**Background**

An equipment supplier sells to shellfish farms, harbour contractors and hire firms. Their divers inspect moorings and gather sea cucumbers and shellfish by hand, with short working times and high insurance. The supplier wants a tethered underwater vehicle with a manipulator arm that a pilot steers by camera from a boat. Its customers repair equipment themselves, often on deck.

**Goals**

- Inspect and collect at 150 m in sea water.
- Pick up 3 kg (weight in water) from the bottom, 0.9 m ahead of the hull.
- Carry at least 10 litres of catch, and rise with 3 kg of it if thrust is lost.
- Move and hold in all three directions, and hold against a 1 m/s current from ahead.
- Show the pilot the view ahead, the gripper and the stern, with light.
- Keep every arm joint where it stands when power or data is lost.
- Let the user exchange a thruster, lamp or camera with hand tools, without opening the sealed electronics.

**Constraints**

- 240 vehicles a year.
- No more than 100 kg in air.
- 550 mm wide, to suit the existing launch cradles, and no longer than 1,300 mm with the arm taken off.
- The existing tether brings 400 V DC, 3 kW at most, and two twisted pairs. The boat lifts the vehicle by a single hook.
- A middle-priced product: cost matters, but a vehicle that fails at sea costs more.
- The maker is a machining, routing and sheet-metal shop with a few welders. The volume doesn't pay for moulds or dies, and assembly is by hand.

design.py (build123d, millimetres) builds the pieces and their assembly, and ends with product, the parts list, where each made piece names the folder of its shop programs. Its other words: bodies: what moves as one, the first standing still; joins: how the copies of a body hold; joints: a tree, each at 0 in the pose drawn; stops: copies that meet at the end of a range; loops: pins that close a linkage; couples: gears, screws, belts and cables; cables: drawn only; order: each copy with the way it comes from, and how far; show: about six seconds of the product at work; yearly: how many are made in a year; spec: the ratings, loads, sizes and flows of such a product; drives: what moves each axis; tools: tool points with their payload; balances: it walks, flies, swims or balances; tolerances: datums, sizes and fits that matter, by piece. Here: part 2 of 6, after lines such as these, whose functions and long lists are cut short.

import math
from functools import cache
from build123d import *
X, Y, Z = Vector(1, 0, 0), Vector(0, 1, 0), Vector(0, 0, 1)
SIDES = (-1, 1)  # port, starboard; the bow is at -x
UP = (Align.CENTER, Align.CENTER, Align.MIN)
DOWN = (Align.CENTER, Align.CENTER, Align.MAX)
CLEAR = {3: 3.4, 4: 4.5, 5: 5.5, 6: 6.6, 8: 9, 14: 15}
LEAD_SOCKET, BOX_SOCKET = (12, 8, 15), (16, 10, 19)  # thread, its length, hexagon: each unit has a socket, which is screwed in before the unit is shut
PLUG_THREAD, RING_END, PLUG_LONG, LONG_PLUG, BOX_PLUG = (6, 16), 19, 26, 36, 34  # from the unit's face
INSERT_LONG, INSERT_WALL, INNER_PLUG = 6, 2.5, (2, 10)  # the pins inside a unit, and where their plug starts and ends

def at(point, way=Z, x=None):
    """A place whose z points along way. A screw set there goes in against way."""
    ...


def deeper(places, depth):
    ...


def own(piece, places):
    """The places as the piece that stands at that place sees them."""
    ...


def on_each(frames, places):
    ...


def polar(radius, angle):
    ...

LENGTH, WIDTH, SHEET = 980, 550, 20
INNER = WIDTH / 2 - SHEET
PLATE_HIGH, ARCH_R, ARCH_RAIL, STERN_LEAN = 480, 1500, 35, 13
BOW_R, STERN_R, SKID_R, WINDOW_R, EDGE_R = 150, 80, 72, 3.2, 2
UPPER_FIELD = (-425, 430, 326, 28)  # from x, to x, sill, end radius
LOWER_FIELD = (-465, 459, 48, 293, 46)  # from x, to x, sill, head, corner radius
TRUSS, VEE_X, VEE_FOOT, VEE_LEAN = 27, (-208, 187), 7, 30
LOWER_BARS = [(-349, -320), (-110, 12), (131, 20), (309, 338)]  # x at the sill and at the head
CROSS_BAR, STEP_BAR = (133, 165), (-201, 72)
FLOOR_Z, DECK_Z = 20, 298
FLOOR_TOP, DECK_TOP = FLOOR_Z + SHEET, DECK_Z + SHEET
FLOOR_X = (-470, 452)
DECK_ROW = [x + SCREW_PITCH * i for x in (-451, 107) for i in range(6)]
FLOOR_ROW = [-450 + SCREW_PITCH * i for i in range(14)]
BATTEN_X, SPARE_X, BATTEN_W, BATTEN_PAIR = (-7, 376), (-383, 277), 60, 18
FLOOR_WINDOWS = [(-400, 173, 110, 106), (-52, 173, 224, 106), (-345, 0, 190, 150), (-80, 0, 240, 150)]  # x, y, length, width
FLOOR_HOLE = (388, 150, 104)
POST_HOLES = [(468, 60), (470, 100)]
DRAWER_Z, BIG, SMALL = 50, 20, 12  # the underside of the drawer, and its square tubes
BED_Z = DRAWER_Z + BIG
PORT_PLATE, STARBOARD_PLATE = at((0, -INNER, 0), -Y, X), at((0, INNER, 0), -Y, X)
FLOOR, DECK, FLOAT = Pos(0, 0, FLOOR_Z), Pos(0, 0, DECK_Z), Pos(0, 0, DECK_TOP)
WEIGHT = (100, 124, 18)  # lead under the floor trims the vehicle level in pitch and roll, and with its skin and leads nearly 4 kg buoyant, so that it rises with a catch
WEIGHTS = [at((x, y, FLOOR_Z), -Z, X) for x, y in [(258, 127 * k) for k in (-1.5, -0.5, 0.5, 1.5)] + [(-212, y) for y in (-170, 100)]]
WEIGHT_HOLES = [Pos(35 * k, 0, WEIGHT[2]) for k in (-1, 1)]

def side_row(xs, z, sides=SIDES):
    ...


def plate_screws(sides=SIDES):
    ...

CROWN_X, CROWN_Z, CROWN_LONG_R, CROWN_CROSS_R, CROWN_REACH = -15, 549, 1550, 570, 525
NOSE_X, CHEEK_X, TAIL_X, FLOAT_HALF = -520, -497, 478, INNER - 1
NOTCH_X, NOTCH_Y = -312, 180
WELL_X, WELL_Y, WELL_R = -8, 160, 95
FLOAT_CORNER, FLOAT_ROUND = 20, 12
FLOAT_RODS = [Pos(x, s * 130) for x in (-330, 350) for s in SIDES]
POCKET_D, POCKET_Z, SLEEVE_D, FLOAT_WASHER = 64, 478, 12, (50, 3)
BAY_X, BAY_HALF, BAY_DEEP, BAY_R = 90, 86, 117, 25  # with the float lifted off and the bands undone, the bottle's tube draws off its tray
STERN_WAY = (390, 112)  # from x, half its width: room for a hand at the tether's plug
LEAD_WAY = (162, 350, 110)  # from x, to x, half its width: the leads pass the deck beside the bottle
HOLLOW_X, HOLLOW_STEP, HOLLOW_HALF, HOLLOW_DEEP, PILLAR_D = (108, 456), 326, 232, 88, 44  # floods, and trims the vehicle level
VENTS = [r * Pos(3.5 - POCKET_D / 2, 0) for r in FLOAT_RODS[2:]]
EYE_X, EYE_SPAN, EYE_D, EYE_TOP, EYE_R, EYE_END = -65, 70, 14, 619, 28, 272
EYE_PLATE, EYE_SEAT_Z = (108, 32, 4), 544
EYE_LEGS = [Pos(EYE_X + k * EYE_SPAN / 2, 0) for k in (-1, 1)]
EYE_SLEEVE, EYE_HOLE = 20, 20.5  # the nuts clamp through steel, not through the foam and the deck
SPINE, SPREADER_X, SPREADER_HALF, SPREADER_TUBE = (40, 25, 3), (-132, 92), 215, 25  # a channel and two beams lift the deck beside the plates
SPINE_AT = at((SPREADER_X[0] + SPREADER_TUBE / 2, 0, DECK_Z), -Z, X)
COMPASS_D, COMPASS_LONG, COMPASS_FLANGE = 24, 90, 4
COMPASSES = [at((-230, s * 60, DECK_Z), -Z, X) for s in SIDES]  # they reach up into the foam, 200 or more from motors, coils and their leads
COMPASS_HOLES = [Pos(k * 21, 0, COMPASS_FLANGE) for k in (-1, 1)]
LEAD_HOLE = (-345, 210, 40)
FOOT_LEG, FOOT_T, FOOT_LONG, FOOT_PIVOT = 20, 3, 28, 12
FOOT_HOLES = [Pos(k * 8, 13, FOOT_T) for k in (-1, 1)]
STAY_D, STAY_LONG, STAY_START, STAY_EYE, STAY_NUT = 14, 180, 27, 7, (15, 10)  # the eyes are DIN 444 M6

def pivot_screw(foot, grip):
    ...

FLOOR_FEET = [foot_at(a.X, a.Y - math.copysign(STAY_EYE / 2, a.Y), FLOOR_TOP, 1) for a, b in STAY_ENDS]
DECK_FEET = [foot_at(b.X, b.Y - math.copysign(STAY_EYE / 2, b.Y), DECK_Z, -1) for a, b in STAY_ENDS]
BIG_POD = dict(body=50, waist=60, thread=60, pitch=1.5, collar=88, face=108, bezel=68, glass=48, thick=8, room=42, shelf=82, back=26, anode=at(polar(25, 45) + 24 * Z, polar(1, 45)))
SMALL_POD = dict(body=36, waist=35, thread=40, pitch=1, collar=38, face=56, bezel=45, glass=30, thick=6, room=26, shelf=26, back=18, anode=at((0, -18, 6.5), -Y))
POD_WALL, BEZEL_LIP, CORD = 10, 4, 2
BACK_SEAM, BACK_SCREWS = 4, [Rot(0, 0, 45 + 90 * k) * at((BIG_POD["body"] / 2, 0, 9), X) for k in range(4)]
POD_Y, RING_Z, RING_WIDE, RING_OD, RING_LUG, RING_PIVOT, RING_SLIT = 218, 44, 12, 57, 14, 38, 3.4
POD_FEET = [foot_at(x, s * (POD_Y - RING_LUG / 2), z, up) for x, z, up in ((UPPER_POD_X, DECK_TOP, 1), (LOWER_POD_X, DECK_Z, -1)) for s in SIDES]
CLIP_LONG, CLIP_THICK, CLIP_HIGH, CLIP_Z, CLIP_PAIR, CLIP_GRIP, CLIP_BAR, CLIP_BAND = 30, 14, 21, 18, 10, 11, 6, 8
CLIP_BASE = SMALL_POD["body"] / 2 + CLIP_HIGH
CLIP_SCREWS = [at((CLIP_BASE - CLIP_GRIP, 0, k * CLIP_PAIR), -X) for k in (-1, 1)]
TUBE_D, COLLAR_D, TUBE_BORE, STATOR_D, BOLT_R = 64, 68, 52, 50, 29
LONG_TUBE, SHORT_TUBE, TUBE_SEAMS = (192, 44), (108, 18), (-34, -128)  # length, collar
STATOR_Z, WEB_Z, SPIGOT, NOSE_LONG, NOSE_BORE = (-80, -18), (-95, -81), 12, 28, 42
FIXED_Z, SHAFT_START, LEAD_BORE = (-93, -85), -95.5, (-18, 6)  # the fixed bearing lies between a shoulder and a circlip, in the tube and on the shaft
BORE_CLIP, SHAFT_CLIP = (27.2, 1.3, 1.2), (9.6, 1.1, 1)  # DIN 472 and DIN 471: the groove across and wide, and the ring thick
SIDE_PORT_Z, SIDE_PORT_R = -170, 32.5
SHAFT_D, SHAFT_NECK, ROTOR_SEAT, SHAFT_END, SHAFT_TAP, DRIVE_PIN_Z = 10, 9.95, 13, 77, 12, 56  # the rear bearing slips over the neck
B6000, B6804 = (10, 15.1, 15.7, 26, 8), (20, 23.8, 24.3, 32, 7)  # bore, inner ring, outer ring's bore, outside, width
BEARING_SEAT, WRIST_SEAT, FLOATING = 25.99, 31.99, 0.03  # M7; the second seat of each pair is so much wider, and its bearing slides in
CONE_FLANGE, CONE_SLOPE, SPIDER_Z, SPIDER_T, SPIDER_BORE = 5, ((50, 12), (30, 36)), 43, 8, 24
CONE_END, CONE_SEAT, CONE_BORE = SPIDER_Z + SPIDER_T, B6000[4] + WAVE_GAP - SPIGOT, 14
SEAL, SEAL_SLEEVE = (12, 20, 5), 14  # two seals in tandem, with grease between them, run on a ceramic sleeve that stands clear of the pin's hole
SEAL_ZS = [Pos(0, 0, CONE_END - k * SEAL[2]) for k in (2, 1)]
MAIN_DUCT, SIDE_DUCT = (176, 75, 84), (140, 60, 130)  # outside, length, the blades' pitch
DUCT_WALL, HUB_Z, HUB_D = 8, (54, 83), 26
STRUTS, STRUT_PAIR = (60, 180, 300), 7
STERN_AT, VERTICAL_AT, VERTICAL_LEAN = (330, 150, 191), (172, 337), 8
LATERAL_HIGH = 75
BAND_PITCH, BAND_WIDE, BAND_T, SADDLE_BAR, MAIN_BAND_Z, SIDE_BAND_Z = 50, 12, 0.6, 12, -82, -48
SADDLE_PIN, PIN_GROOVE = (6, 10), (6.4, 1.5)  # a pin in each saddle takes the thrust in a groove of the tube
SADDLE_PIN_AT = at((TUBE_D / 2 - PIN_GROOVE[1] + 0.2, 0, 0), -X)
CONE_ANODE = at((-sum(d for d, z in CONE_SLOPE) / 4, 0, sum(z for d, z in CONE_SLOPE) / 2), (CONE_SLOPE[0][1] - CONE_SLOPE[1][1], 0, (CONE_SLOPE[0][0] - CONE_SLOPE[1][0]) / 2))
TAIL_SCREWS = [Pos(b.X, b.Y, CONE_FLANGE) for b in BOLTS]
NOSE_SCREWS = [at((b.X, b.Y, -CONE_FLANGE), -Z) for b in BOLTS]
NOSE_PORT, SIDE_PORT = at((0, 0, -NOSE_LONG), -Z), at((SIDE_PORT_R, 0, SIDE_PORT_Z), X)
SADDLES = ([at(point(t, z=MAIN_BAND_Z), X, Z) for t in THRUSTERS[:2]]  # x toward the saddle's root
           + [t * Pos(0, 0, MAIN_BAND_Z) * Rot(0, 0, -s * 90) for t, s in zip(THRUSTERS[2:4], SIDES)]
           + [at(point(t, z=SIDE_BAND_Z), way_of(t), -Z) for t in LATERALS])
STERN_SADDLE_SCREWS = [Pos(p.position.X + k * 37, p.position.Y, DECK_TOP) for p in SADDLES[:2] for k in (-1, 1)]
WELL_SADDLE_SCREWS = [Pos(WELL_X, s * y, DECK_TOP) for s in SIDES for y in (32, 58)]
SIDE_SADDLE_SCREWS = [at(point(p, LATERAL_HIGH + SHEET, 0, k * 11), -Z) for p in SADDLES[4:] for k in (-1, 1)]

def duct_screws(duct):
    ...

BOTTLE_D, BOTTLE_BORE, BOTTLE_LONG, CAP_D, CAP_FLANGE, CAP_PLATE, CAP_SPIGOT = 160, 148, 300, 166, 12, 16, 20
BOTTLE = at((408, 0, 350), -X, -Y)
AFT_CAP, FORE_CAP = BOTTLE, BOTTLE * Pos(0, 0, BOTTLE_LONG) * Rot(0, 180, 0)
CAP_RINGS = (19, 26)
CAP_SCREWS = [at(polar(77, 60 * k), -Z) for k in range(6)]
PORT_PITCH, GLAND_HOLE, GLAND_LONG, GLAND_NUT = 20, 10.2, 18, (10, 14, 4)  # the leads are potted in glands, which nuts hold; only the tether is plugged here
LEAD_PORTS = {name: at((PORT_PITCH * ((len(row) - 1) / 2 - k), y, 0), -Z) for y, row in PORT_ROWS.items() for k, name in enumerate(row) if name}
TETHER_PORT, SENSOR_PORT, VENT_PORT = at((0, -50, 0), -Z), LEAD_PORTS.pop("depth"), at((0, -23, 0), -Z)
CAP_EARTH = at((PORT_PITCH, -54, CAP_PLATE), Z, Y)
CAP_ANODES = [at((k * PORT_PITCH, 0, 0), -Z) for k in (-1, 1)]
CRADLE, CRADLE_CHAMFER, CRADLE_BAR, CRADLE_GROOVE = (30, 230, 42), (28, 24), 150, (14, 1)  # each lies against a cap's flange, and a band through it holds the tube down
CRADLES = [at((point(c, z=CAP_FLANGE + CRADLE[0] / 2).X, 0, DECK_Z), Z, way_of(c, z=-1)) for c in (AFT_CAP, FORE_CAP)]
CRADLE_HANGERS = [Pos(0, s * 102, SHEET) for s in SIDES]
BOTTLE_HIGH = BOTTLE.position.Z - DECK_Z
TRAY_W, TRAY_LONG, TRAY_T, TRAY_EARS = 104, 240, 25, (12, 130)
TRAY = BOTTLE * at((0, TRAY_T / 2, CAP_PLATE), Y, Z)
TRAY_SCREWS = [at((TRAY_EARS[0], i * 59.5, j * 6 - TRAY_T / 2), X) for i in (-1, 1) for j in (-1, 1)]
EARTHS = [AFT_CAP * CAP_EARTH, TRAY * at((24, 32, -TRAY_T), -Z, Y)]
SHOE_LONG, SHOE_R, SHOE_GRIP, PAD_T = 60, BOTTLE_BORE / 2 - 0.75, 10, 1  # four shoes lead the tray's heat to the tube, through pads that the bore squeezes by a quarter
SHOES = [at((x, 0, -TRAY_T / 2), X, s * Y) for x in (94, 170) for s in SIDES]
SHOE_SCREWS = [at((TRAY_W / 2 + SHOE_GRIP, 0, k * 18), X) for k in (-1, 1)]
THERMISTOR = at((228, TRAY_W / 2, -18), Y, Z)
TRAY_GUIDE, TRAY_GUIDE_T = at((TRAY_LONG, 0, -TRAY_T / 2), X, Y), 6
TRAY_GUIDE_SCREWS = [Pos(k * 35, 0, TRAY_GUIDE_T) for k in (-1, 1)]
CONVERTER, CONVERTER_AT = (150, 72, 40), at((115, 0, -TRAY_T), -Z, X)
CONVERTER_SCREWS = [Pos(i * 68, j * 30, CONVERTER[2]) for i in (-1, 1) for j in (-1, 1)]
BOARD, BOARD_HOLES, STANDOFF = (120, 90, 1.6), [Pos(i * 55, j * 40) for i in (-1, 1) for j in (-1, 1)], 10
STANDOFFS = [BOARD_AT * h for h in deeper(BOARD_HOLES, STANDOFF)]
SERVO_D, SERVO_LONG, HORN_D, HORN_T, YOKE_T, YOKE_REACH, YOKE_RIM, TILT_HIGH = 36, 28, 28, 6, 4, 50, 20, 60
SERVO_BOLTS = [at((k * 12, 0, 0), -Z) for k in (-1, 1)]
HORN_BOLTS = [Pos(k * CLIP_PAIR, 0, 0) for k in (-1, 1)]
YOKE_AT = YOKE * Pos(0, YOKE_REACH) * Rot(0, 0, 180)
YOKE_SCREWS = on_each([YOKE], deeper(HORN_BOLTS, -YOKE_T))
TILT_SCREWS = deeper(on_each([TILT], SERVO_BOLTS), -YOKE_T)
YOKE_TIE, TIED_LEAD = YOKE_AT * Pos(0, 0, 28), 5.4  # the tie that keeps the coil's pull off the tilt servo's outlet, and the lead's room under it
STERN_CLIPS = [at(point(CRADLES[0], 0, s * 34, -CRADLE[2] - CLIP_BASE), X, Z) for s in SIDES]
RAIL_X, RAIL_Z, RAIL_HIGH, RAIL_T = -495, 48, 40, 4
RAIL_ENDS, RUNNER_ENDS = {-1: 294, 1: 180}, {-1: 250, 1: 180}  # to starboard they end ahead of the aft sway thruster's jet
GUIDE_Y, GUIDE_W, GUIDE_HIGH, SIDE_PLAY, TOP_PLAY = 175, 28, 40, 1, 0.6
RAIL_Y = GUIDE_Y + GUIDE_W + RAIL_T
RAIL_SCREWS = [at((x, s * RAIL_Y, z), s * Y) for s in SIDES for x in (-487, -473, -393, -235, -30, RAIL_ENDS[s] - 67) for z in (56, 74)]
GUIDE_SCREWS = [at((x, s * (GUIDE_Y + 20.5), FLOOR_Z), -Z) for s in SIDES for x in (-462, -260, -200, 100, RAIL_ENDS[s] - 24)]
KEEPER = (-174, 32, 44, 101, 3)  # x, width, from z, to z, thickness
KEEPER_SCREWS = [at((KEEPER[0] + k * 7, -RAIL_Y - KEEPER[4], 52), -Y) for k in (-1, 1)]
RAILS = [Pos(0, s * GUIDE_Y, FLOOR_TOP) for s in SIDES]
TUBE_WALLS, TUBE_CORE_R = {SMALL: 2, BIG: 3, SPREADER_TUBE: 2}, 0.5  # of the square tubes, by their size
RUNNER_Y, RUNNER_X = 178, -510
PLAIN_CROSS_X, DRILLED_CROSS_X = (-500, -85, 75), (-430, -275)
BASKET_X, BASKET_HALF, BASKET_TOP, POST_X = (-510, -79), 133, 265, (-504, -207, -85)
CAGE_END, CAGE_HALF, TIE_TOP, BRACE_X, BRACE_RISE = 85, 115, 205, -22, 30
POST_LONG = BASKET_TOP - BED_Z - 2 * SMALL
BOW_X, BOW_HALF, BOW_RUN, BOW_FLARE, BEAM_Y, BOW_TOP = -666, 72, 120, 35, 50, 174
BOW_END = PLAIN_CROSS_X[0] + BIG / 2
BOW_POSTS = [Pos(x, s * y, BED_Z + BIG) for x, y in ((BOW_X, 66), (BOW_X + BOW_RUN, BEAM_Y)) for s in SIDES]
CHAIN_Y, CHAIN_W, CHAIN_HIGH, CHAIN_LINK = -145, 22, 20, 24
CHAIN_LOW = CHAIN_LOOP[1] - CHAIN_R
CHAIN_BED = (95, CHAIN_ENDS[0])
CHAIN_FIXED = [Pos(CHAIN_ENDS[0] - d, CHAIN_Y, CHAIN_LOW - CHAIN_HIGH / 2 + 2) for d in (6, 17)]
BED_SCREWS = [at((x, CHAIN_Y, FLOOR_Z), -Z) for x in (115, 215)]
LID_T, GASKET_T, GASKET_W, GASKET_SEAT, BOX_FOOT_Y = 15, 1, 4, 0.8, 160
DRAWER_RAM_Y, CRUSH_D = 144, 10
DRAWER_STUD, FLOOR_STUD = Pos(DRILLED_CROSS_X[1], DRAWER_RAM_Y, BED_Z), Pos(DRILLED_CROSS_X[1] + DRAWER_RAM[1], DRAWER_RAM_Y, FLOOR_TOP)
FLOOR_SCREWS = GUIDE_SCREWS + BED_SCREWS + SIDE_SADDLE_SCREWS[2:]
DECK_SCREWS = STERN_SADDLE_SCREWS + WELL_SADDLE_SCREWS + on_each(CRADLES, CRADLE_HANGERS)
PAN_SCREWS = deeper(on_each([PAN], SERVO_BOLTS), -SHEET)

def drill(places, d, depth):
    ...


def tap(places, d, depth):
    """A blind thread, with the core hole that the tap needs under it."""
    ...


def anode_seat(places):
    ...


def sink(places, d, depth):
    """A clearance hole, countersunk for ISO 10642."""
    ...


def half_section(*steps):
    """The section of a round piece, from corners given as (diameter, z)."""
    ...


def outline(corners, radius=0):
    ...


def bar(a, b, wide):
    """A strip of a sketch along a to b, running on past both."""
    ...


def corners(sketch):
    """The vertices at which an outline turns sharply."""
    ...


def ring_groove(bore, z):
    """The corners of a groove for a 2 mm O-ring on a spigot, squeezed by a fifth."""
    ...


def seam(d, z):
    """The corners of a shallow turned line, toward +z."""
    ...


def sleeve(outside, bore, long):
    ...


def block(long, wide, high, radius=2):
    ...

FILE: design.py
# ==== Frame =======================================================================================================
@cache
def make_port_plate():
    half = LENGTH / 2
    arch = (0, PLATE_HIGH - ARCH_R)
    with BuildSketch() as upper:
        with Locations(arch):
            Circle(ARCH_R - ARCH_RAIL)
        start, end, sill, radius = UPPER_FIELD
        add(outline([(start, sill), (end, sill), (end, PLATE_HIGH), (start, PLATE_HIGH)]), mode=Mode.INTERSECT)
        fillet(corners(upper), radius)
        for x in VEE_X:
            for s in (-1, 1):
                foot = Vector(x + s * VEE_FOOT, sill)
                bar(foot, foot + polar(PLATE_HIGH - sill, 90 - s * VEE_LEAN), TRUSS)
        fillet(corners(upper), WINDOW_R)
    with BuildSketch() as lower:
        start, end, sill, head, radius = LOWER_FIELD
        add(outline([(start, sill), (end - STERN_LEAN / 2, sill), (end, head), (start, head)], radius))
        for low, high in LOWER_BARS:
            bar((low, sill), (high, head), TRUSS)
        legs = lambda z: [low + (high - low) * (z - sill) / (head - sill) for low, high in LOWER_BARS]
        add(outline([(legs(z)[k], z) for z, k in zip((*CROSS_BAR, *CROSS_BAR[::-1]), (1, 1, 2, 2))]), mode=Mode.SUBTRACT)
        add(outline([(legs(0)[0], 0), (STEP_BAR[0], 0), STEP_BAR, (legs(STEP_BAR[1])[0], STEP_BAR[1])]), mode=Mode.SUBTRACT)
        fillet(corners(lower), WINDOW_R)
    with BuildPart() as p:
        with BuildSketch() as side:
            with Locations(arch):
                Circle(ARCH_R)
            add(outline([(-half, 0), (half - STERN_LEAN, 0), (half + 5, PLATE_HIGH + 1), (-half, PLATE_HIGH + 1)]), mode=Mode.INTERSECT)
            fillet(ShapeList(corners(side)).group_by(Axis.Y)[0], SKID_R)
            fillet(ShapeList(corners(side)).sort_by(Axis.X)[0], BOW_R)
            fillet(corners(side), STERN_R)
            add([upper.sketch, lower.sketch], mode=Mode.SUBTRACT)
        extrude(amount=SHEET)
        fillet(p.edges().group_by(Axis.Z)[-1], EDGE_R)
        sink(own(PORT_PLATE, plate_screws([-1])), 5, SHEET)
        drill(own(PORT_PLATE, side_row([x + k * BATTEN_PAIR for x in SPARE_X for k in (-1, 1)], SHEET / 2, [-1])), CLEAR[5], SHEET)
        drill([Pos(x, z, SHEET) for x, z in POST_HOLES], 4.5, SHEET)
    return p.part


def make_starboard_plate():
    with BuildPart() as p:
        add(make_port_plate())
        mirror(about=Plane.XY, mode=Mode.REPLACE)
    return p.part


def wells():
    for s in SIDES:
        with Locations((WELL_X, s * (WELL_Y + WELL_R))):
            SlotCenterToCenter(2 * WELL_R, 2 * WELL_R, rotation=90, mode=Mode.SUBTRACT)


def bays(*spans):
    """Rounded rectangles on the centre line, each from x, to x, and half its width."""
    with BuildSketch() as plan:
        for start, end, half in spans:
            with Locations(((start + end) / 2, 0)):
                RectangleRounded(end - start, 2 * half, BAY_R)
    return plan.sketch


def make_deck():
    with BuildPart() as p:
        with BuildSketch() as plan:
            with BuildLine():
                ThreePointArc((CHEEK_X, NOTCH_Y), (NOSE_X, 0), (CHEEK_X, -NOTCH_Y))
                Polyline((CHEEK_X, -NOTCH_Y), (-478, -INNER), (TAIL_X, -INNER), (TAIL_X, INNER), (-478, INNER), (CHEEK_X, NOTCH_Y))
            make_face()
            wells()
            add(bays((BAY_X, TAIL_X + 2 * BAY_R, CAP_D / 2 + 2), LEAD_WAY), mode=Mode.SUBTRACT)
            with Locations(*[(LEAD_HOLE[0], s * LEAD_HOLE[1]) for s in SIDES]):
                Circle(LEAD_HOLE[2] / 2, mode=Mode.SUBTRACT)
        extrude(amount=SHEET)
        tap(own(DECK, deeper(side_row(DECK_ROW, DECK_Z + SHEET / 2), SHEET)), 5, 22)
        sink(own(DECK, DECK_SCREWS), 5, SHEET)
        tap(own(DECK, deeper(on_each(DECK_FEET + POD_FEET, FOOT_HOLES), FOOT_T) + deeper(on_each(COMPASSES, COMPASS_HOLES), COMPASS_FLANGE)), 4, 11)
        drill(own(DECK, COMPASSES), COMPASS_D + 1, SHEET)
        drill(deeper(FLOAT_RODS, -SHEET), CLEAR[8], SHEET)
        drill(deeper(EYE_LEGS, -SHEET), EYE_HOLE, SHEET)
    return p.part


def make_floor():
    with BuildPart() as p:
        with BuildSketch():
            with Locations((sum(FLOOR_X) / 2, 0)):
                Rectangle(FLOOR_X[1] - FLOOR_X[0], 2 * INNER)
            for x, y, long, wide in FLOOR_WINDOWS:
                with Locations(*{(x, s * y) for s in SIDES}):
                    RectangleRounded(long, wide, 45, mode=Mode.SUBTRACT)
            with Locations(*[(FLOOR_HOLE[0], s * FLOOR_HOLE[1]) for s in SIDES]):
                Circle(FLOOR_HOLE[2] / 2, mode=Mode.SUBTRACT)
            with Locations(*[(DRILLED_CROSS_X[1], s * (BOX_FOOT_Y + DRAWER_RAM_Y) / 2) for s in SIDES]):  # for the key at the drawer's screws
                SlotOverall(46, 30, rotation=90, mode=Mode.SUBTRACT)
        extrude(amount=SHEET)
        tap(own(FLOOR, deeper(side_row(FLOOR_ROW, FLOOR_Z + SHEET / 2), SHEET)), 5, 22)
        sink(own(FLOOR, FLOOR_SCREWS), 5, SHEET)
        sink(own(FLOOR, PAN_SCREWS), 4, SHEET)
        tap(own(FLOOR, deeper(on_each(FLOOR_FEET, FOOT_HOLES), FOOT_T)), 4, 11)
        drill(own(FLOOR, [FLOOR_STUD]), CLEAR[6], SHEET)
        drill(own(FLOOR, deeper(on_each(WEIGHTS, WEIGHT_HOLES), WEIGHT[2])), 5, SHEET)
    return p.part


def make_batten():
    with BuildPart() as p:
        Box(BATTEN_W, 2 * INNER, SHEET)
        tap([at((k * BATTEN_PAIR, s * INNER, 0), s * Y) for k in (-1, 1) for s in SIDES], 5, 22)
    return p.part


def make_trim_weight():
    with BuildPart() as p:
        add(block(*WEIGHT, radius=6))
        sink(WEIGHT_HOLES, 5, WEIGHT[2])
    return p.part


def float_plan():
    with BuildSketch() as plan:
        with BuildLine():
            ThreePointArc((CHEEK_X, NOTCH_Y), (NOSE_X, 0), (CHEEK_X, -NOTCH_Y))
            edge = [(CHEEK_X, NOTCH_Y), (NOTCH_X, NOTCH_Y), (NOTCH_X, FLOAT_HALF), (TAIL_X, FLOAT_HALF)]
            Polyline([(x, -y) for x, y in edge] + edge[::-1])
        make_face()
        wells()
        fillet(corners(plan), FLOAT_CORNER)
    return plan.face()


def crown_at(x, y):
    """The height of the float's top over the deck."""
    return CROWN_Z - DECK_TOP - (x - CROWN_X) ** 2 / (2 * CROWN_LONG_R) - CROWN_CROSS_R + math.sqrt(CROWN_CROSS_R**2 - y**2)


def float_hollow(end):
    with BuildSketch() as plan:
        add(bays((BAY_X, STERN_WAY[0] + 2 * BAY_R, BAY_HALF), (STERN_WAY[0], TAIL_X + 2 * BAY_R, STERN_WAY[1]), (HOLLOW_X[0], end, HOLLOW_HALF)))
        with Locations(*FLOAT_RODS):
            Circle(PILLAR_D / 2, mode=Mode.SUBTRACT)
    return plan.face()


def make_float():
    crown, half = crown_at(CROWN_X, 0), WIDTH / 2
    with BuildPart() as dome:
        for x in (CROWN_X - CROWN_REACH, CROWN_X, CROWN_X + CROWN_REACH):
            with BuildSketch(Plane.YZ.offset(x)):
                with BuildLine():
                    arc = ThreePointArc([(y, crown_at(x, y)) for y in (-half, 0, half)])
                    Polyline(arc @ 1, (half, -10), (-half, -10), arc @ 0)
                make_face()
        loft()
    with BuildPart() as p:
        extrude(float_plan(), crown + 10, dir=Z)
        add(dome.part, mode=Mode.INTERSECT)
        fillet(p.faces().sort_by(Axis.Z)[-1].edges(), FLOAT_ROUND)
        for end, deep in ((HOLLOW_X[1], HOLLOW_DEEP), (HOLLOW_STEP, BAY_DEEP)):
            extrude(float_hollow(end), deep, dir=Z, mode=Mode.SUBTRACT)
        with BuildSketch(Plane.XY.offset(EYE_SEAT_Z - DECK_TOP)):
            with Locations((EYE_X, 0)):
                SlotOverall(EYE_PLATE[0] + 2, EYE_PLATE[1] + 2)
        extrude(amount=20, mode=Mode.SUBTRACT)
        drill(deeper(FLOAT_RODS, -crown), POCKET_D, CROWN_Z - POCKET_Z)
        drill(deeper(FLOAT_RODS, -crown), SLEEVE_D + 0.1, crown)
        drill(deeper(EYE_LEGS, -crown), EYE_HOLE, crown)
        drill(own(FLOAT, deeper(COMPASSES, SHEET)), COMPASS_D + 1, COMPASS_LONG - SHEET + 2)
        drill(deeper(VENTS, -crown), 5, crown)
    return p.part


def make_float_sleeve():
    return sleeve(SLEEVE_D, CLEAR[8], POCKET_Z - DECK_TOP)


def make_float_washer():
    return sleeve(FLOAT_WASHER[0], CLEAR[8], FLOAT_WASHER[1])


def make_lifting_eye():
    high, half = EYE_TOP - EYE_D / 2 - EYE_END, EYE_SPAN / 2
    with BuildPart() as p:
        with BuildLine(Plane.XZ) as path:
            FilletPolyline((-half, 0), (-half, high), (half, high), (half, 0), radius=EYE_R)
        with BuildSketch():
            with Locations((-half, 0)):
                Circle(EYE_D / 2)
        sweep(path=path.line)
    return p.part


def make_eye_plate():
    with BuildPart() as p:
        with BuildSketch():
            SlotOverall(*EYE_PLATE[:2])
            with GridLocations(EYE_SPAN, 0, 2, 1):
                Circle(EYE_D / 2 + 0.1, mode=Mode.SUBTRACT)
        extrude(amount=EYE_PLATE[2])
    return p.part


def make_eye_sleeve():
    return sleeve(EYE_SLEEVE, CLEAR[14], EYE_SEAT_Z - DECK_Z)


def make_spreader_spine():
    wide, high, wall = SPINE
    long = SPREADER_X[1] - SPREADER_X[0] - SPREADER_TUBE
    with BuildPart() as p:
        with BuildSketch(Plane.YZ):
            Rectangle(wide, high, align=(Align.CENTER, Align.MIN))
            with Locations((0, wall)):
                Rectangle(wide - 2 * wall, high, align=(Align.CENTER, Align.MIN), mode=Mode.SUBTRACT)
        extrude(amount=long)
        drill(own(SPINE_AT, deeper(EYE_LEGS, -DECK_Z)), CLEAR[14], wall)
    return p.part


def make_compass():
    with BuildPart() as p:
        with BuildSketch():
            SlotOverall(54, COMPASS_D + 6)
        extrude(amount=COMPASS_FLANGE)
        with Locations((0, 0, 14)):
            Cylinder(COMPASS_D / 2, COMPASS_LONG + 14, align=DOWN)
        drill(COMPASS_HOLES, CLEAR[4], COMPASS_FLANGE)
    return p.part


def make_foot():
    with BuildPart() as p:
        Box(FOOT_LONG, FOOT_LEG, FOOT_T, align=(Align.CENTER, Align.MIN, Align.MIN))
        Box(FOOT_LONG, FOOT_T, FOOT_LEG, align=(Align.CENTER, Align.MIN, Align.MIN))
        drill(FOOT_HOLES, CLEAR[4], FOOT_T)
        drill([pivot_screw(Pos(), 0)], CLEAR[6], FOOT_T)
    return p.part


def make_stay():
    with BuildPart() as p:
        Cylinder(STAY_D / 2, STAY_LONG, align=UP)
        tap([at((0, 0, 0), -Z), Pos(0, 0, STAY_LONG)], 6, 24)
    return p.part


def make_stay_nut():
    return nut(6, *STAY_NUT)


def make_rail(side):
    with BuildPart() as p:
        with Locations(((RAIL_X + RAIL_ENDS[side]) / 2, side * (GUIDE_W + RAIL_T / 2), RAIL_Z - FLOOR_TOP)):
            Box(RAIL_ENDS[side] - RAIL_X, RAIL_T, RAIL_HIGH, align=UP)
        here = RAILS[side > 0]
        sink(own(here, [s for s in RAIL_SCREWS if s.position.Y * side > 0]), 4, RAIL_T)
        if side < 0:
            drill(own(here, deeper(KEEPER_SCREWS, KEEPER[4])), CLEAR[4], RAIL_T)
    return p.part


def guide_section(side):
    low, high, deep = DRAWER_Z - FLOOR_TOP, BED_Z - FLOOR_TOP + TOP_PLAY, RUNNER_Y + BIG / 2 + SIDE_PLAY - GUIDE_Y
    return [(side * y, z) for y, z in [(0, 0), (GUIDE_W, 0), (GUIDE_W, GUIDE_HIGH), (0, GUIDE_HIGH), (0, high), (deep, high), (deep, low - 0.1), (0, low - 0.1)]]


def make_guide(side):
    """An extruded polyethylene channel, in which the drawer's runner slides."""
    here = RAILS[side > 0]
    mine = lambda places: [s for s in places if s.position.Y * side > 0]
    with BuildPart() as p:
        with BuildSketch(Plane.YZ.offset(RAIL_X)):
            add(outline(guide_section(side)))
        extrude(amount=RAIL_ENDS[side] - RAIL_X)
        tap(own(here, deeper(mine(RAIL_SCREWS), RAIL_T) + deeper(mine(KEEPER_SCREWS), RAIL_T + KEEPER[4])), 4, 10)
        tap(own(here, deeper(mine(GUIDE_SCREWS), SHEET)), 5, 22)
    return p.part


def make_port_rail():
    return make_rail(-1)


def make_starboard_rail():
    return make_rail(1)


def make_port_guide():
    return make_guide(-1)


def make_starboard_guide():
    return make_guide(1)


KEEPER_AT = at((KEEPER[0], -RAIL_Y, (KEEPER[2] + KEEPER[3]) / 2), -Y, X)


def make_chain_keeper():
    with BuildPart() as p:
        with BuildSketch():
            RectangleRounded(KEEPER[1], KEEPER[3] - KEEPER[2], 2)
        extrude(amount=KEEPER[4])
        drill(own(KEEPER_AT, KEEPER_SCREWS), CLEAR[4], KEEPER[4])
    return p.part


BED_AT = Pos(CHAIN_BED[0], CHAIN_Y, FLOOR_TOP)


def make_chain_bed():
    with BuildPart() as p:
        Box(CHAIN_BED[1] - CHAIN_BED[0], SHEET, CHAIN_LOW - CHAIN_HIGH / 2 - FLOOR_TOP, align=(Align.MIN, Align.CENTER, Align.MIN))
        tap(own(BED_AT, deeper(BED_SCREWS, SHEET)), 5, 22)
        tap(own(BED_AT, deeper(CHAIN_FIXED, 2)), 4, 12)
    return p.part


# ==== Thrusters ===================================================================================================
def thruster_tube(long, collar, band_z, seams=()):
    (seat, clip), (wide, deep) = FIXED_Z, PIN_GROOVE
    clip_groove = [(BEARING_SEAT, clip + BORE_CLIP[1]), (BORE_CLIP[0], clip + BORE_CLIP[1]), (BORE_CLIP[0], clip), (BEARING_SEAT, clip)]
    groove = [(TUBE_D - 2 * deep * sunk, band_z + k * wide / 2) for k, sunk in ((-1, 0), (-1, 1), (1, 1), (1, 0))]
    outside = sorted(groove + [c for z in seams for c in seam(TUBE_D, z)], key=lambda corner: corner[1])
    with BuildPart() as p:
        revolve(half_section((TUBE_BORE + 1, -long), (COLLAR_D, -long), (COLLAR_D, collar - long), (TUBE_D, collar - long + 2), *outside, (TUBE_D, 0),
                             (TUBE_BORE + 1, 0), (TUBE_BORE, -1.5), (TUBE_BORE, -SPIGOT - 2), (STATOR_D, -SPIGOT - 4), (STATOR_D, STATOR_Z[0]),
                             (44, STATOR_Z[0]), (44, WEB_Z[1]), (B6000[3] + 1, WEB_Z[1]), (BEARING_SEAT, WEB_Z[1] - 0.5), *clip_groove, (BEARING_SEAT, seat), (21, seat), (21, WEB_Z[0]),
                             (TUBE_BORE, WEB_Z[0]), (TUBE_BORE, 1.5 - long)), Axis.Z)
        tap(deeper(TAIL_SCREWS, CONE_FLANGE), 3, 9)
        tap([Pos(0, 0, -long) * s for s in deeper(NOSE_SCREWS, CONE_FLANGE)], 3, 9)
        drill([Pos(LEAD_BORE[0], 0, WEB_Z[1])], LEAD_BORE[1], WEB_Z[1] - WEB_Z[0])  # for the motor's leads
        if long > -SIDE_PORT_Z:
            drill(deeper([SIDE_PORT], -2), 19, 2)
            drill([SIDE_PORT], 12, 9)
    return p.part


def make_long_tube():
    return thruster_tube(*LONG_TUBE, MAIN_BAND_Z, TUBE_SEAMS)


def make_short_tube():
    return thruster_tube(*SHORT_TUBE, SIDE_BAND_Z)


def make_nose_cap():
    with BuildPart() as p:
        revolve(half_section((12, -NOSE_LONG), (34, -NOSE_LONG), (56, -21), (COLLAR_D, -11), (COLLAR_D, 0), (TUBE_BORE - 0.1, 0), *ring_groove(TUBE_BORE, 6),
                             (TUBE_BORE - 0.1, SPIGOT - 1), (TUBE_BORE - 1.1, SPIGOT), (NOSE_BORE, SPIGOT), (NOSE_BORE, POD_WALL - NOSE_LONG), (12, POD_WALL - NOSE_LONG)), Axis.Z)
        drill(NOSE_SCREWS, CLEAR[3], CONE_FLANGE)
        drill(deeper(NOSE_SCREWS, -20), 6.5, 20)
    return p.part


def make_tail_cone():
    end, seat, seals, floating = CONE_END, CONE_SEAT, SEAL_ZS[0].position.Z, BEARING_SEAT + FLOATING
    (root, _), (neck, _) = CONE_SLOPE
    with BuildPart() as p:
        revolve(half_section((B6000[3] + 1, -SPIGOT), (TUBE_BORE - 1.1, -SPIGOT), (TUBE_BORE - 0.1, 1 - SPIGOT), *ring_groove(TUBE_BORE, -6), (TUBE_BORE - 0.1, 0),
                             (TUBE_D, 0), (TUBE_D, CONE_FLANGE), (root, CONE_FLANGE), *CONE_SLOPE, (neck, SPIDER_Z), (SPIDER_BORE + 0.05, SPIDER_Z),
                             (SPIDER_BORE + 0.05, end - 1), (SPIDER_BORE - 0.55, end), (SEAL[1] + 0.6, end), (SEAL[1], end - 0.6), (SEAL[1], seals),
                             (CONE_BORE, seals), (CONE_BORE, seat + 2), (21, seat + 2), (21, seat), (floating, seat), (floating, 0.5 - SPIGOT)), Axis.Z)
        drill(TAIL_SCREWS, CLEAR[3], CONE_FLANGE)
        anode_seat([CONE_ANODE])
    return p.part


def make_propeller_shaft():
    (clip, shoulder), (root, wide, _) = FIXED_Z, SHAFT_CLIP
    with BuildPart() as p:
        revolve(half_section((0, SHAFT_START), (SHAFT_D - 1, SHAFT_START), (SHAFT_D, SHAFT_START + 0.5), (SHAFT_D, clip - wide), (root, clip - wide), (root, clip), (SHAFT_D, clip),
                             (SHAFT_D, shoulder), (ROTOR_SEAT, shoulder), (ROTOR_SEAT, -SPIGOT), (SHAFT_D, -SPIGOT),
                             (SHAFT_D, CONE_SEAT - 1), (SHAFT_NECK, CONE_SEAT), (SHAFT_NECK, SHAFT_END - 1), (SHAFT_D - 1, SHAFT_END), (0, SHAFT_END)), Axis.Z)
        tap([Pos(0, 0, SHAFT_END)], 5, SHAFT_TAP)
        drill([at((SHAFT_D / 2, 0, DRIVE_PIN_Z), X)], 3, SHAFT_D)
    return p.part


def make_seal_sleeve():
    with BuildPart() as p:
        add(rod(SEAL[0], SEAL_SLEEVE, UP, 0.5))
        drill([Pos(0, 0, SEAL_SLEEVE)], SHAFT_D, SEAL_SLEEVE)
    return p.part

def spider(duct):
    rim = duct[0] / 2 - DUCT_WALL - 0.1
    with BuildPart() as p:
        with BuildSketch() as plan:
            Circle(rim)
            Circle(rim - 7, mode=Mode.SUBTRACT)
            with BuildSketch(mode=Mode.INTERSECT):
                with Locations(*[Rot(0, 0, a) for a in STRUTS]):
                    Rectangle(rim + 1, 26, align=(Align.MIN, Align.CENTER))
            with Locations(*[Rot(0, 0, a) for a in STRUTS]):
                Rectangle(rim - 3, 6, align=(Align.MIN, Align.CENTER))
            Circle(18)
            Circle(SPIDER_BORE / 2, mode=Mode.SUBTRACT)
        extrude(amount=SPIDER_T)
        drill(own(Pos(0, 0, SPIDER_Z), duct_screws(duct)), 3, DUCT_WALL + 8)
    return p.part


def duct_ring(duct):
    outside, end, bore = duct[0], SPIDER_Z + duct[1], duct[0] - 2 * DUCT_WALL
    with BuildPart() as p:
        revolve(half_section((bore + 2, SPIDER_Z), (outside - 2, SPIDER_Z), (outside, SPIDER_Z + 1), (outside, SPIDER_Z + 14), (outside - 11, end - 1), (outside - 13, end),
                             (bore - 4, end), (bore - 4, SPIDER_Z + 14), (bore, SPIDER_Z + SPIDER_T + 1), (bore, SPIDER_Z + 1)), Axis.Z)
        drill(duct_screws(duct), CLEAR[3], DUCT_WALL + 1)
    return p.part


def make_main_spider():
    return spider(MAIN_DUCT)


def make_side_spider():
    return spider(SIDE_DUCT)


def make_main_duct():
    return duct_ring(MAIN_DUCT)


def make_side_duct():
    return duct_ring(SIDE_DUCT)


def propeller(duct):
    """A moulded four-blade duct propeller with a slot for its drive pin."""
    tip, middle = duct[0] / 2 - DUCT_WALL - 4, sum(HUB_Z) / 2 + 2
    with BuildPart() as blade:
        for r, chord in ((8, 20), (tip / 3, 0.42 * tip), (2 * tip / 3, 0.64 * tip), (tip, 0.8 * tip)):
            with BuildSketch(Plane.YZ.offset(r)):
                with Locations((0, middle)):
                    Rectangle(chord, 2.5, rotation=math.degrees(math.atan(duct[2] / (2 * math.pi * r))))
        loft()
        Cylinder(tip, 200, align=UP, mode=Mode.INTERSECT)
    with BuildPart() as p:
        revolve(half_section((0, HUB_Z[0]), (HUB_D, HUB_Z[0]), (HUB_D, HUB_Z[1] - 4), (HUB_D - 10, HUB_Z[1]), (0, HUB_Z[1])), Axis.Z)
        with PolarLocations(0, 4):
            add(blade.part)
        drill([Pos(0, 0, SHAFT_END)], SHAFT_D, SHAFT_END)
        drill([Pos(0, 0, HUB_Z[1])], CLEAR[5], 10)
        with Locations((0, 0, DRIVE_PIN_Z + 1.6)):
            Box(21, 3.1, 10, align=DOWN, mode=Mode.SUBTRACT)
    return p.part


def saddle(plan, windows, radius, thick):
    """A plate that stands on a tube along z: its sketch has x from the tube's axis and y along it."""
    with BuildPart() as p:
        with BuildSketch(Plane.XZ):
            add(plan)
            add(windows, mode=Mode.SUBTRACT)
        extrude(amount=thick / 2, both=True)
        Cylinder(radius, 400, mode=Mode.SUBTRACT)
    return p.part


def band_slots(bar_end, wide, zs):
    return [outline([(bar_end + x, z + k * (wide / 2 + 3.5)) for x, k in ((0, -1), (7, -1), (7, 1), (0, 1))], WINDOW_R) for z in zs]


def saddle_pin_hole():
    drill([SADDLE_PIN_AT], SADDLE_PIN[0] - 0.1, SADDLE_PIN[1])


SEAT_EDGE, BAR_END, BAND_ZS = TUBE_D / 2 - 2, TUBE_D / 2 + SADDLE_BAR, (-BAND_PITCH / 2, BAND_PITCH / 2)


def make_stern_saddle():
    root, half = DECK_Z - STERN_AT[2], 46
    windows = [outline([(BAR_END, -35), (BAR_END, 7), (root - 32, -20), (root - 32, -35)], 3.2), outline([(BAR_END, 35), (BAR_END, 15), (root - 32, -8), (root - 32, 35)], 3.2)]
    with BuildPart() as p:
        add(saddle(outline([(SEAT_EDGE, -half), (root, -half), (root, half), (SEAT_EDGE, half)]), windows, TUBE_D / 2, SHEET))
        tap(own(SADDLES[0], deeper(STERN_SADDLE_SCREWS[:2], SHEET)), 5, 22)
        saddle_pin_hole()
    return p.part


def make_well_saddle():
    """Hangs from the deck between the wells, and leaves the drawer room to pass."""
    flat = lambda y, z: ((q := own(SADDLES[2], [Pos(WELL_X, -y, z)])[0].position).X, q.Z)
    knee, under, inner = BAR_END + 14, BASKET_TOP + 3, SPINE[0] / 2 + 2
    plan = outline([(SEAT_EDGE, -40), (knee, -40), flat(122, under), flat(inner, under), flat(inner, DECK_Z), flat(134, DECK_Z), (SEAT_EDGE, 44)])
    with BuildSketch() as eased:
        add(plan)
        fillet(eased.vertices().sort_by_distance(flat(122, under))[0], 6)
    with BuildPart() as p:
        add(saddle(eased.face(), band_slots(BAR_END, BAND_WIDE, BAND_ZS), TUBE_D / 2, SHEET))
        tap(own(SADDLES[2], deeper(WELL_SADDLE_SCREWS[:2], SHEET)), 5, 22)
        saddle_pin_hole()
    return p.part


def make_side_saddle():
    root, half = LATERAL_HIGH, 38
    with BuildPart() as p:
        add(saddle(outline([(SEAT_EDGE, 7 - half), (SEAT_EDGE + 7, -half), (root, -half), (root, half), (SEAT_EDGE, half)]), band_slots(BAR_END, BAND_WIDE, BAND_ZS), TUBE_D / 2, SHEET))
        tap(own(SADDLES[4], deeper(SIDE_SADDLE_SCREWS[:2], SHEET)), 5, 22)
        saddle_pin_hole()
    return p.part


def band(radius, bar_end, thick, wide):
    """A worm-drive band round a tube and its saddle's bar, with the worm's housing and head."""
    worm = Rot(0, 0, 215) * Pos(radius + wide / 4 + 0.2, 0)

    def loop(grow):
        r, corner = radius + grow, Vector(bar_end + grow, thick / 2 + grow)
        leave = math.degrees(math.atan2(corner.Y, corner.X) + math.acos(r / corner.length))
        with BuildSketch() as shape:
            with BuildLine():
                ThreePointArc(polar(r, leave), (-r, 0), polar(r, -leave))
                Polyline(polar(r, -leave), (corner.X, -corner.Y), corner, polar(r, leave))
            make_face()
        return shape.sketch

    with BuildPart() as p:
        with BuildSketch():
            add(loop(BAND_T))
            with Locations(worm):
                RectangleRounded(wide / 2, 1.5 * wide, 1.5)
            add(loop(0), mode=Mode.SUBTRACT)
        extrude(amount=wide / 2, both=True)
        with Locations(worm * at((wide / 20, 0, 0), Y)):
            Cylinder(wide / 4.5, 1.15 * wide, align=UP)
    return p.part


# ==== Cameras and lamps ===========================================================================================
def pod_body(body, waist, thread, pitch, collar, face, bezel, glass, thick, room, shelf, back, anode):
    relief = thread - 1.5 * pitch - 0.5
    with BuildPart() as p:
        revolve(half_section((12, 0), (body - 2, 0), (body, 1), (body, waist), (thread + 2, collar - 2), (thread + 2, collar), (relief, collar), (relief, collar + 4),
                             (thread, collar + 4), (thread, face - pitch), (thread - 2 * pitch, face), (glass + 3.8, face), (glass + 3.2, face - 0.5), (glass + 3.2, face - 3),
                             (glass + 0.2, face - 3), (glass + 0.2, face - thick), (room, face - thick), (room, shelf), (back, shelf), (back, POD_WALL), (12, POD_WALL)), Axis.Z)
        anode_seat([anode])
    return p.part


def pod_bezel(thread, pitch, collar, face, bezel, room, **_):
    end, relief = face + BEZEL_LIP, thread + 0.6
    with BuildPart() as p:
        revolve(half_section((thread + 1, collar + 0.5), (bezel - 1, collar + 0.5), (bezel, collar + 1), (bezel, end - 1), (bezel - 2, end), (room + 3, end), (room, end - 1.5),
                             (room, face), (relief, face), (relief, face - 4), (thread, face - 4), (thread, collar + 1)), Axis.Z)
    return p.part


def make_pod_body():
    return pod_body(**BIG_POD)


def make_camera_body():
    with BuildPart() as p:
        add(make_pod_body())
        revolve(half_section(*seam(BIG_POD["body"], BACK_SEAM)), Axis.Z, mode=Mode.SUBTRACT)
        tap(BACK_SCREWS, 3, 7)
    return p.part


def make_pod_bezel():
    return pod_bezel(**BIG_POD)


def make_small_body():
    return pod_body(**SMALL_POD)


def make_small_bezel():
    return pod_bezel(**SMALL_POD)


def pod_insert(room, face, thick, shelf, lens, **_):
    """A round camera or lamp module that lies on the pod's shelf, with a header on its back."""
    high = face - thick - shelf - 2
    with BuildPart() as p:
        Cylinder(room / 2 - 0.1, 4, align=UP)
        Cylinder(LEAD_SOCKET[0] / 2 - INSERT_WALL, INSERT_LONG, align=DOWN)
        with Locations((0, 0, 4)):
            if lens:
                Cylinder(7, high - 4, align=UP)
            else:
                Cone(7, room / 2 - 1, high - 4, align=UP)
    return p.part


def make_pod_ring():
    with BuildPart() as p:
        with BuildSketch() as plan:
            Circle(RING_OD / 2)
            Rectangle(RING_PIVOT + 7, RING_LUG, align=(Align.MIN, Align.CENTER))
            fillet(ShapeList(corners(plan)).group_by(Axis.X)[0], 3.2)
            Circle(BIG_POD["body"] / 2, mode=Mode.SUBTRACT)
            Rectangle(RING_PIVOT + 8, RING_SLIT, align=(Align.MIN, Align.CENTER), mode=Mode.SUBTRACT)
        extrude(amount=RING_WIDE / 2, both=True)
        drill([at((RING_PIVOT, RING_LUG / 2, 0), Y)], CLEAR[6], RING_LUG)
    return p.part


def make_camera_saddle():
    radius, half = SMALL_POD["body"] / 2, CLIP_LONG / 2
    slot = outline([(radius + CLIP_BAR + x, z) for x, z in ((0, -5.6), (3.4, -5.6), (3.4, 5.6), (0, 5.6))], 1.55)
    with BuildPart() as p:
        add(saddle(outline([(radius - 2, -half), (CLIP_BASE, -half), (CLIP_BASE, half), (radius - 2, half)]), [slot], radius, CLIP_THICK))
        drill(CLIP_SCREWS, CLEAR[3], CLIP_GRIP)
        drill(deeper(CLIP_SCREWS, -15), 6, 15)
    return p.part


def make_yoke():
    with BuildPart() as p:
        Box(SERVO_D, YOKE_REACH + YOKE_RIM, YOKE_T, align=(Align.CENTER, Align.MIN, Align.MIN))
        Box(SERVO_D, YOKE_T, TILT_HIGH + YOKE_RIM, align=(Align.CENTER, Align.MIN, Align.MIN))
        drill(own(YOKE_AT, YOKE_SCREWS), CLEAR[3], YOKE_T)
        sink(own(YOKE_AT, TILT_SCREWS), 4, YOKE_T)
    return p.part


def make_yoke_tie():
    inside = outline([(s * x, y) for s in SIDES for x, y in [(SERVO_D / 2, 0), (SERVO_D / 2, YOKE_T), (TIED_LEAD / 2, YOKE_T + TIED_LEAD)][::s]])
    with BuildPart() as p:
        with BuildSketch():
            add(inside)
            offset(amount=1)
            add(inside, mode=Mode.SUBTRACT)
        extrude(amount=3)
    return p.part


def make_servo_case():
    with BuildPart() as p:
        Cylinder(SERVO_D / 2, SERVO_LONG, align=UP)
        drill([Pos(0, 0, SERVO_LONG)], 10.05, 12)
        drill(SERVO_BOLTS, 4, 12)
    return p.part


def make_servo_horn():
    with BuildPart() as p:
        revolve(half_section((0, SERVO_LONG - 12), (10, SERVO_LONG - 12), (10, SERVO_LONG + 0.3), (HORN_D, SERVO_LONG + 0.3), (HORN_D, SERVO_LONG + HORN_T), (0, SERVO_LONG + HORN_T)), Axis.Z)
        drill(deeper(HORN_BOLTS, -SERVO_LONG - HORN_T), 3, HORN_T)
    return p.part


# ==== Electronics bottle ==========================================================================================
def make_bottle_tube():
    end = BOTTLE_LONG - CAP_FLANGE
    with BuildPart() as p:
        revolve(half_section((BOTTLE_BORE + 1, CAP_FLANGE), (BOTTLE_D, CAP_FLANGE), (BOTTLE_D, end), (BOTTLE_BORE + 1, end), (BOTTLE_BORE, end - 1.5), (BOTTLE_BORE, CAP_FLANGE + 1.5)), Axis.Z)
        tap(own(BOTTLE, deeper(on_each([AFT_CAP, FORE_CAP], CAP_SCREWS), CAP_FLANGE)), 3, 10)
    return p.part


@cache
def make_fore_cap():
    end, spigot = CAP_FLANGE + CAP_SPIGOT, BOTTLE_BORE - 0.1
    with BuildPart() as p:
        revolve(half_section((0, 0), (CAP_D - 1, 0), (CAP_D, 0.5), (CAP_D, CAP_FLANGE), (spigot, CAP_FLANGE), *(c for z in CAP_RINGS for c in ring_groove(BOTTLE_BORE, z)),
                             (spigot, end - 1), (spigot - 1, end), (134, end), (134, CAP_PLATE), (0, CAP_PLATE)), Axis.Z)
        sink(CAP_SCREWS, 3, CAP_FLANGE)
    return p.part


def make_aft_cap():
    """It carries the tray and every gland, so that all is wired on the bench. Its floor is masked, and stays bare for the heat and the earth."""
    with BuildPart() as p:
        add(make_fore_cap())
        drill([TETHER_PORT], 16, CAP_PLATE)
        drill([SENSOR_PORT, VENT_PORT], 12, CAP_PLATE)
        drill(LEAD_PORTS.values(), GLAND_HOLE, CAP_PLATE)
        tap(own(AFT_CAP, deeper(on_each([TRAY], TRAY_SCREWS), TRAY_EARS[0])) + [CAP_EARTH], 4, 9.5)
        anode_seat(CAP_ANODES)
    return p.part


def make_cradle():
    (thick, wide, high), (across, up) = CRADLE, CRADLE_CHAMFER
    edge = [(wide / 2, 0), (wide / 2, up - high), (wide / 2 - across, -high)]
    with BuildPart() as p:
        with BuildSketch(Plane.YZ):
            add(outline(edge + [(-y, z) for y, z in edge[::-1]]))
            with Locations((0, BOTTLE_HIGH)):
                Circle(BOTTLE_D / 2, mode=Mode.SUBTRACT)
        extrude(amount=thick / 2, both=True)
        tap(deeper(CRADLE_HANGERS, SHEET), 5, 22)
        drill([Pos(0, s * (CRADLE_BAR / 2 + 4.4)) for s in SIDES], 15, high)
        with Locations((0, 0, CRADLE_GROOVE[1] - high)):
            Box(CRADLE_GROOVE[0], wide, high, align=DOWN, mode=Mode.SUBTRACT)
        tap(own(CRADLES[0], deeper(on_each(STERN_CLIPS, CLIP_SCREWS), CLIP_GRIP)), 3, 11)
    return p.part


def make_tray():
    """A cold plate, bolted to the aft cap and to its shoes with heat paste: the 230 W of full power leave it about 25 K over the sea."""
    with BuildPart() as p:
        with BuildSketch() as plan:
            Rectangle(TRAY_LONG, TRAY_W, align=(Align.MIN, Align.CENTER))
            Rectangle(*TRAY_EARS, align=(Align.MIN, Align.CENTER))
            fillet([v for v in plan.vertices().group_by(Axis.X)[1] if abs(v.Y) < TRAY_W / 2 + 1], WINDOW_R)
        extrude(amount=-TRAY_T)
        drill(TRAY_SCREWS, CLEAR[4], TRAY_EARS[0])
        tap(deeper(on_each([CONVERTER_AT], CONVERTER_SCREWS), CONVERTER[2]) + deeper(on_each([TRAY_GUIDE], TRAY_GUIDE_SCREWS), TRAY_GUIDE_T) + own(TRAY, EARTHS[1:]), 4, 12)
        tap(STANDOFFS, 3, 7)
        tap(deeper(on_each(SHOES, SHOE_SCREWS), SHOE_GRIP) + [THERMISTOR], 4, 12)
    return p.part


def shoe_strip(radius):
    """What a circle about the bottle's axis covers beside the tray's edge."""
    with BuildSketch() as strip:
        Circle(radius)
        with Locations((TRAY_W / 2, 0)):
            Rectangle(radius, TRAY_T, align=(Align.MIN, Align.CENTER), mode=Mode.INTERSECT)
    return strip.face()


def make_heat_shoe():
    with BuildPart() as p:
        extrude(shoe_strip(SHOE_R), SHOE_LONG / 2, both=True)
        drill(SHOE_SCREWS, CLEAR[4], SHOE_GRIP)
        drill(deeper(SHOE_SCREWS, -SHOE_R), 8, SHOE_R)
    return p.part


def make_heat_pad():
    with BuildPart() as p:
        extrude(shoe_strip(SHOE_R + PAD_T), SHOE_LONG / 2, both=True)
        Cylinder(SHOE_R, SHOE_LONG, mode=Mode.SUBTRACT)
    return p.part


def make_tray_guide():
    """It props the tray's free end, and keeps metal off the bore in which the O-rings seal."""
    with BuildPart() as p:
        Cylinder(BOTTLE_BORE / 2 - 0.5, TRAY_GUIDE_T, align=UP)
        drill([Pos(0, k * 42, TRAY_GUIDE_T) for k in (-1, 1)], 36, TRAY_GUIDE_T)
        drill(TRAY_GUIDE_SCREWS, CLEAR[4], TRAY_GUIDE_T)
    return p.part


def make_control_board():
    with BuildPart() as p:
        Box(*BOARD, align=UP)
        drill(deeper(BOARD_HOLES, -BOARD[2]), 3.2, BOARD[2])
    return p.part


def make_converter():
    with BuildPart() as p:
        add(block(*CONVERTER))
        drill(CONVERTER_SCREWS, CLEAR[4], CONVERTER[2])
    return p.part


def bulkhead_socket(d, long, across, pins=True):
    """With pins for an inner plug, or with tails that end in one."""
    with BuildPart() as p:
        with Locations((0, 0, PLUG_THREAD[1])):
            Cylinder(d / 2, long + PLUG_THREAD[1], align=DOWN)
        with BuildSketch():
            RegularPolygon(across / 2, 6, major_radius=False)
        extrude(amount=PLUG_THREAD[0] - 1)
        Cylinder(d / 2 - INSERT_WALL, long + INSERT_LONG * pins, align=DOWN)
    return p.part


def lead_plug(d, ring, boot, long, hexagon=False):
    start, end = PLUG_THREAD
    with BuildPart() as p:
        revolve(half_section((0, start), (ring, start), (ring, RING_END), (boot, RING_END), (boot, long - 1), (boot - 2, long), (0, long)), Axis.Z)
        if hexagon:
            with BuildSketch(Plane.XY.offset(start)):
                RegularPolygon(ring / 2 + 0.5, 6, major_radius=False)
            extrude(amount=RING_END - start)
        drill([at((0, 0, start), -Z)], d, end - start)
    return p.part


def inner_plug(d):
    """From the root of the pins."""
    (start, end), pins = INNER_PLUG, d - 2 * INSERT_WALL
    with BuildPart() as p:
        revolve(half_section((0, INSERT_LONG), (pins, INSERT_LONG), (pins, start), (pins + 3, start), (pins + 3, end), (0, end)), Axis.Z)
    return p.part


def make_earth_lug():
    with BuildPart() as p:
        Cylinder(4, 0.8, align=UP)
        Box(8, 4, 0.8, align=(Align.MIN, Align.CENTER, Align.MIN))
        with Locations((6, 0, 0)):
            Box(8, 4, 4, align=(Align.MIN, Align.CENTER, Align.MIN))
        drill([Pos(0, 0, 0.8)], 4.3, 0.8)
    return p.part


def make_standoff():
    with BuildPart() as p:
        with BuildSketch():
            RegularPolygon(2.75, 6, major_radius=False)
        extrude(amount=STANDOFF)
        Cylinder(1.5, 5, align=DOWN)
        drill([Pos(0, 0, STANDOFF)], 3, 8)
    return p.part


# ==== Drawer ======================================================================================================
def square_tube(size, long, start=0, end=0):
    """Along x from 0; a mitre turns an end about z, so that its +y side moves along x."""
    wall, slope = TUBE_WALLS[size], lambda angle: size * math.tan(math.radians(angle))
    with BuildPart() as p:
        extrude(outline([(-slope(start), -size), (long - slope(end), -size), (long + slope(end), size), (slope(start), size)]), size, both=True)
        with BuildSketch(Plane.YZ.offset(-size)):
            RectangleRounded(size, size, TUBE_CORE_R + wall)
            RectangleRounded(size - 2 * wall, size - 2 * wall, TUBE_CORE_R, mode=Mode.SUBTRACT)
        extrude(amount=long + 2 * size, mode=Mode.INTERSECT)
    return p.part


CROSS_HALF, BAR_HALF, CAGE_BAR_HALF = RUNNER_Y - BIG / 2, BASKET_HALF - SMALL, CAGE_HALF - SMALL
TUBES = {  # size, length, mitres
    "runner": (BIG, RUNNER_ENDS[-1] - RUNNER_X),
    "short_runner": (BIG, RUNNER_ENDS[1] - RUNNER_X),
    "cross_tube": (BIG, 2 * CROSS_HALF),
    "bow_tube": (BIG, 2 * BOW_HALF, (BOW_FLARE - 90) / 2, (90 - BOW_FLARE) / 2),
    "bow_diagonal": (BIG, BOW_RUN / math.cos(math.radians(BOW_FLARE)), (BOW_FLARE - 90) / 2, BOW_FLARE / 2),
    "bow_stub": (BIG, BOW_END - BOW_X - BOW_RUN, -BOW_FLARE / 2, 0),
    "bow_beam": (BIG, BOW_END - BOW_X - BIG / 2),
    "bow_rail": (SMALL, 2 * BOW_POSTS[1].position.Y - BIG),
    "basket_rail": (SMALL, BASKET_X[1] - BASKET_X[0]),
    "basket_post": (SMALL, POST_LONG),
    "basket_bar": (SMALL, 2 * BAR_HALF),
    "basket_rib": (SMALL, BASKET_TOP - SMALL - BED_Z - BIG),
    "cage_rail": (SMALL, CAGE_END - BASKET_X[1]),
    "cage_bar": (SMALL, 2 * CAGE_BAR_HALF),
    "cage_tie": (SMALL, CAGE_END - SMALL - BASKET_X[1]),
    "cage_brace": (SMALL, (BASKET_TOP - SMALL - TIE_TOP) / math.sin(math.radians(BRACE_RISE)), BRACE_RISE - 90, BRACE_RISE - 90),
    "spreader_beam": (SPREADER_TUBE, 2 * SPREADER_HALF),
}
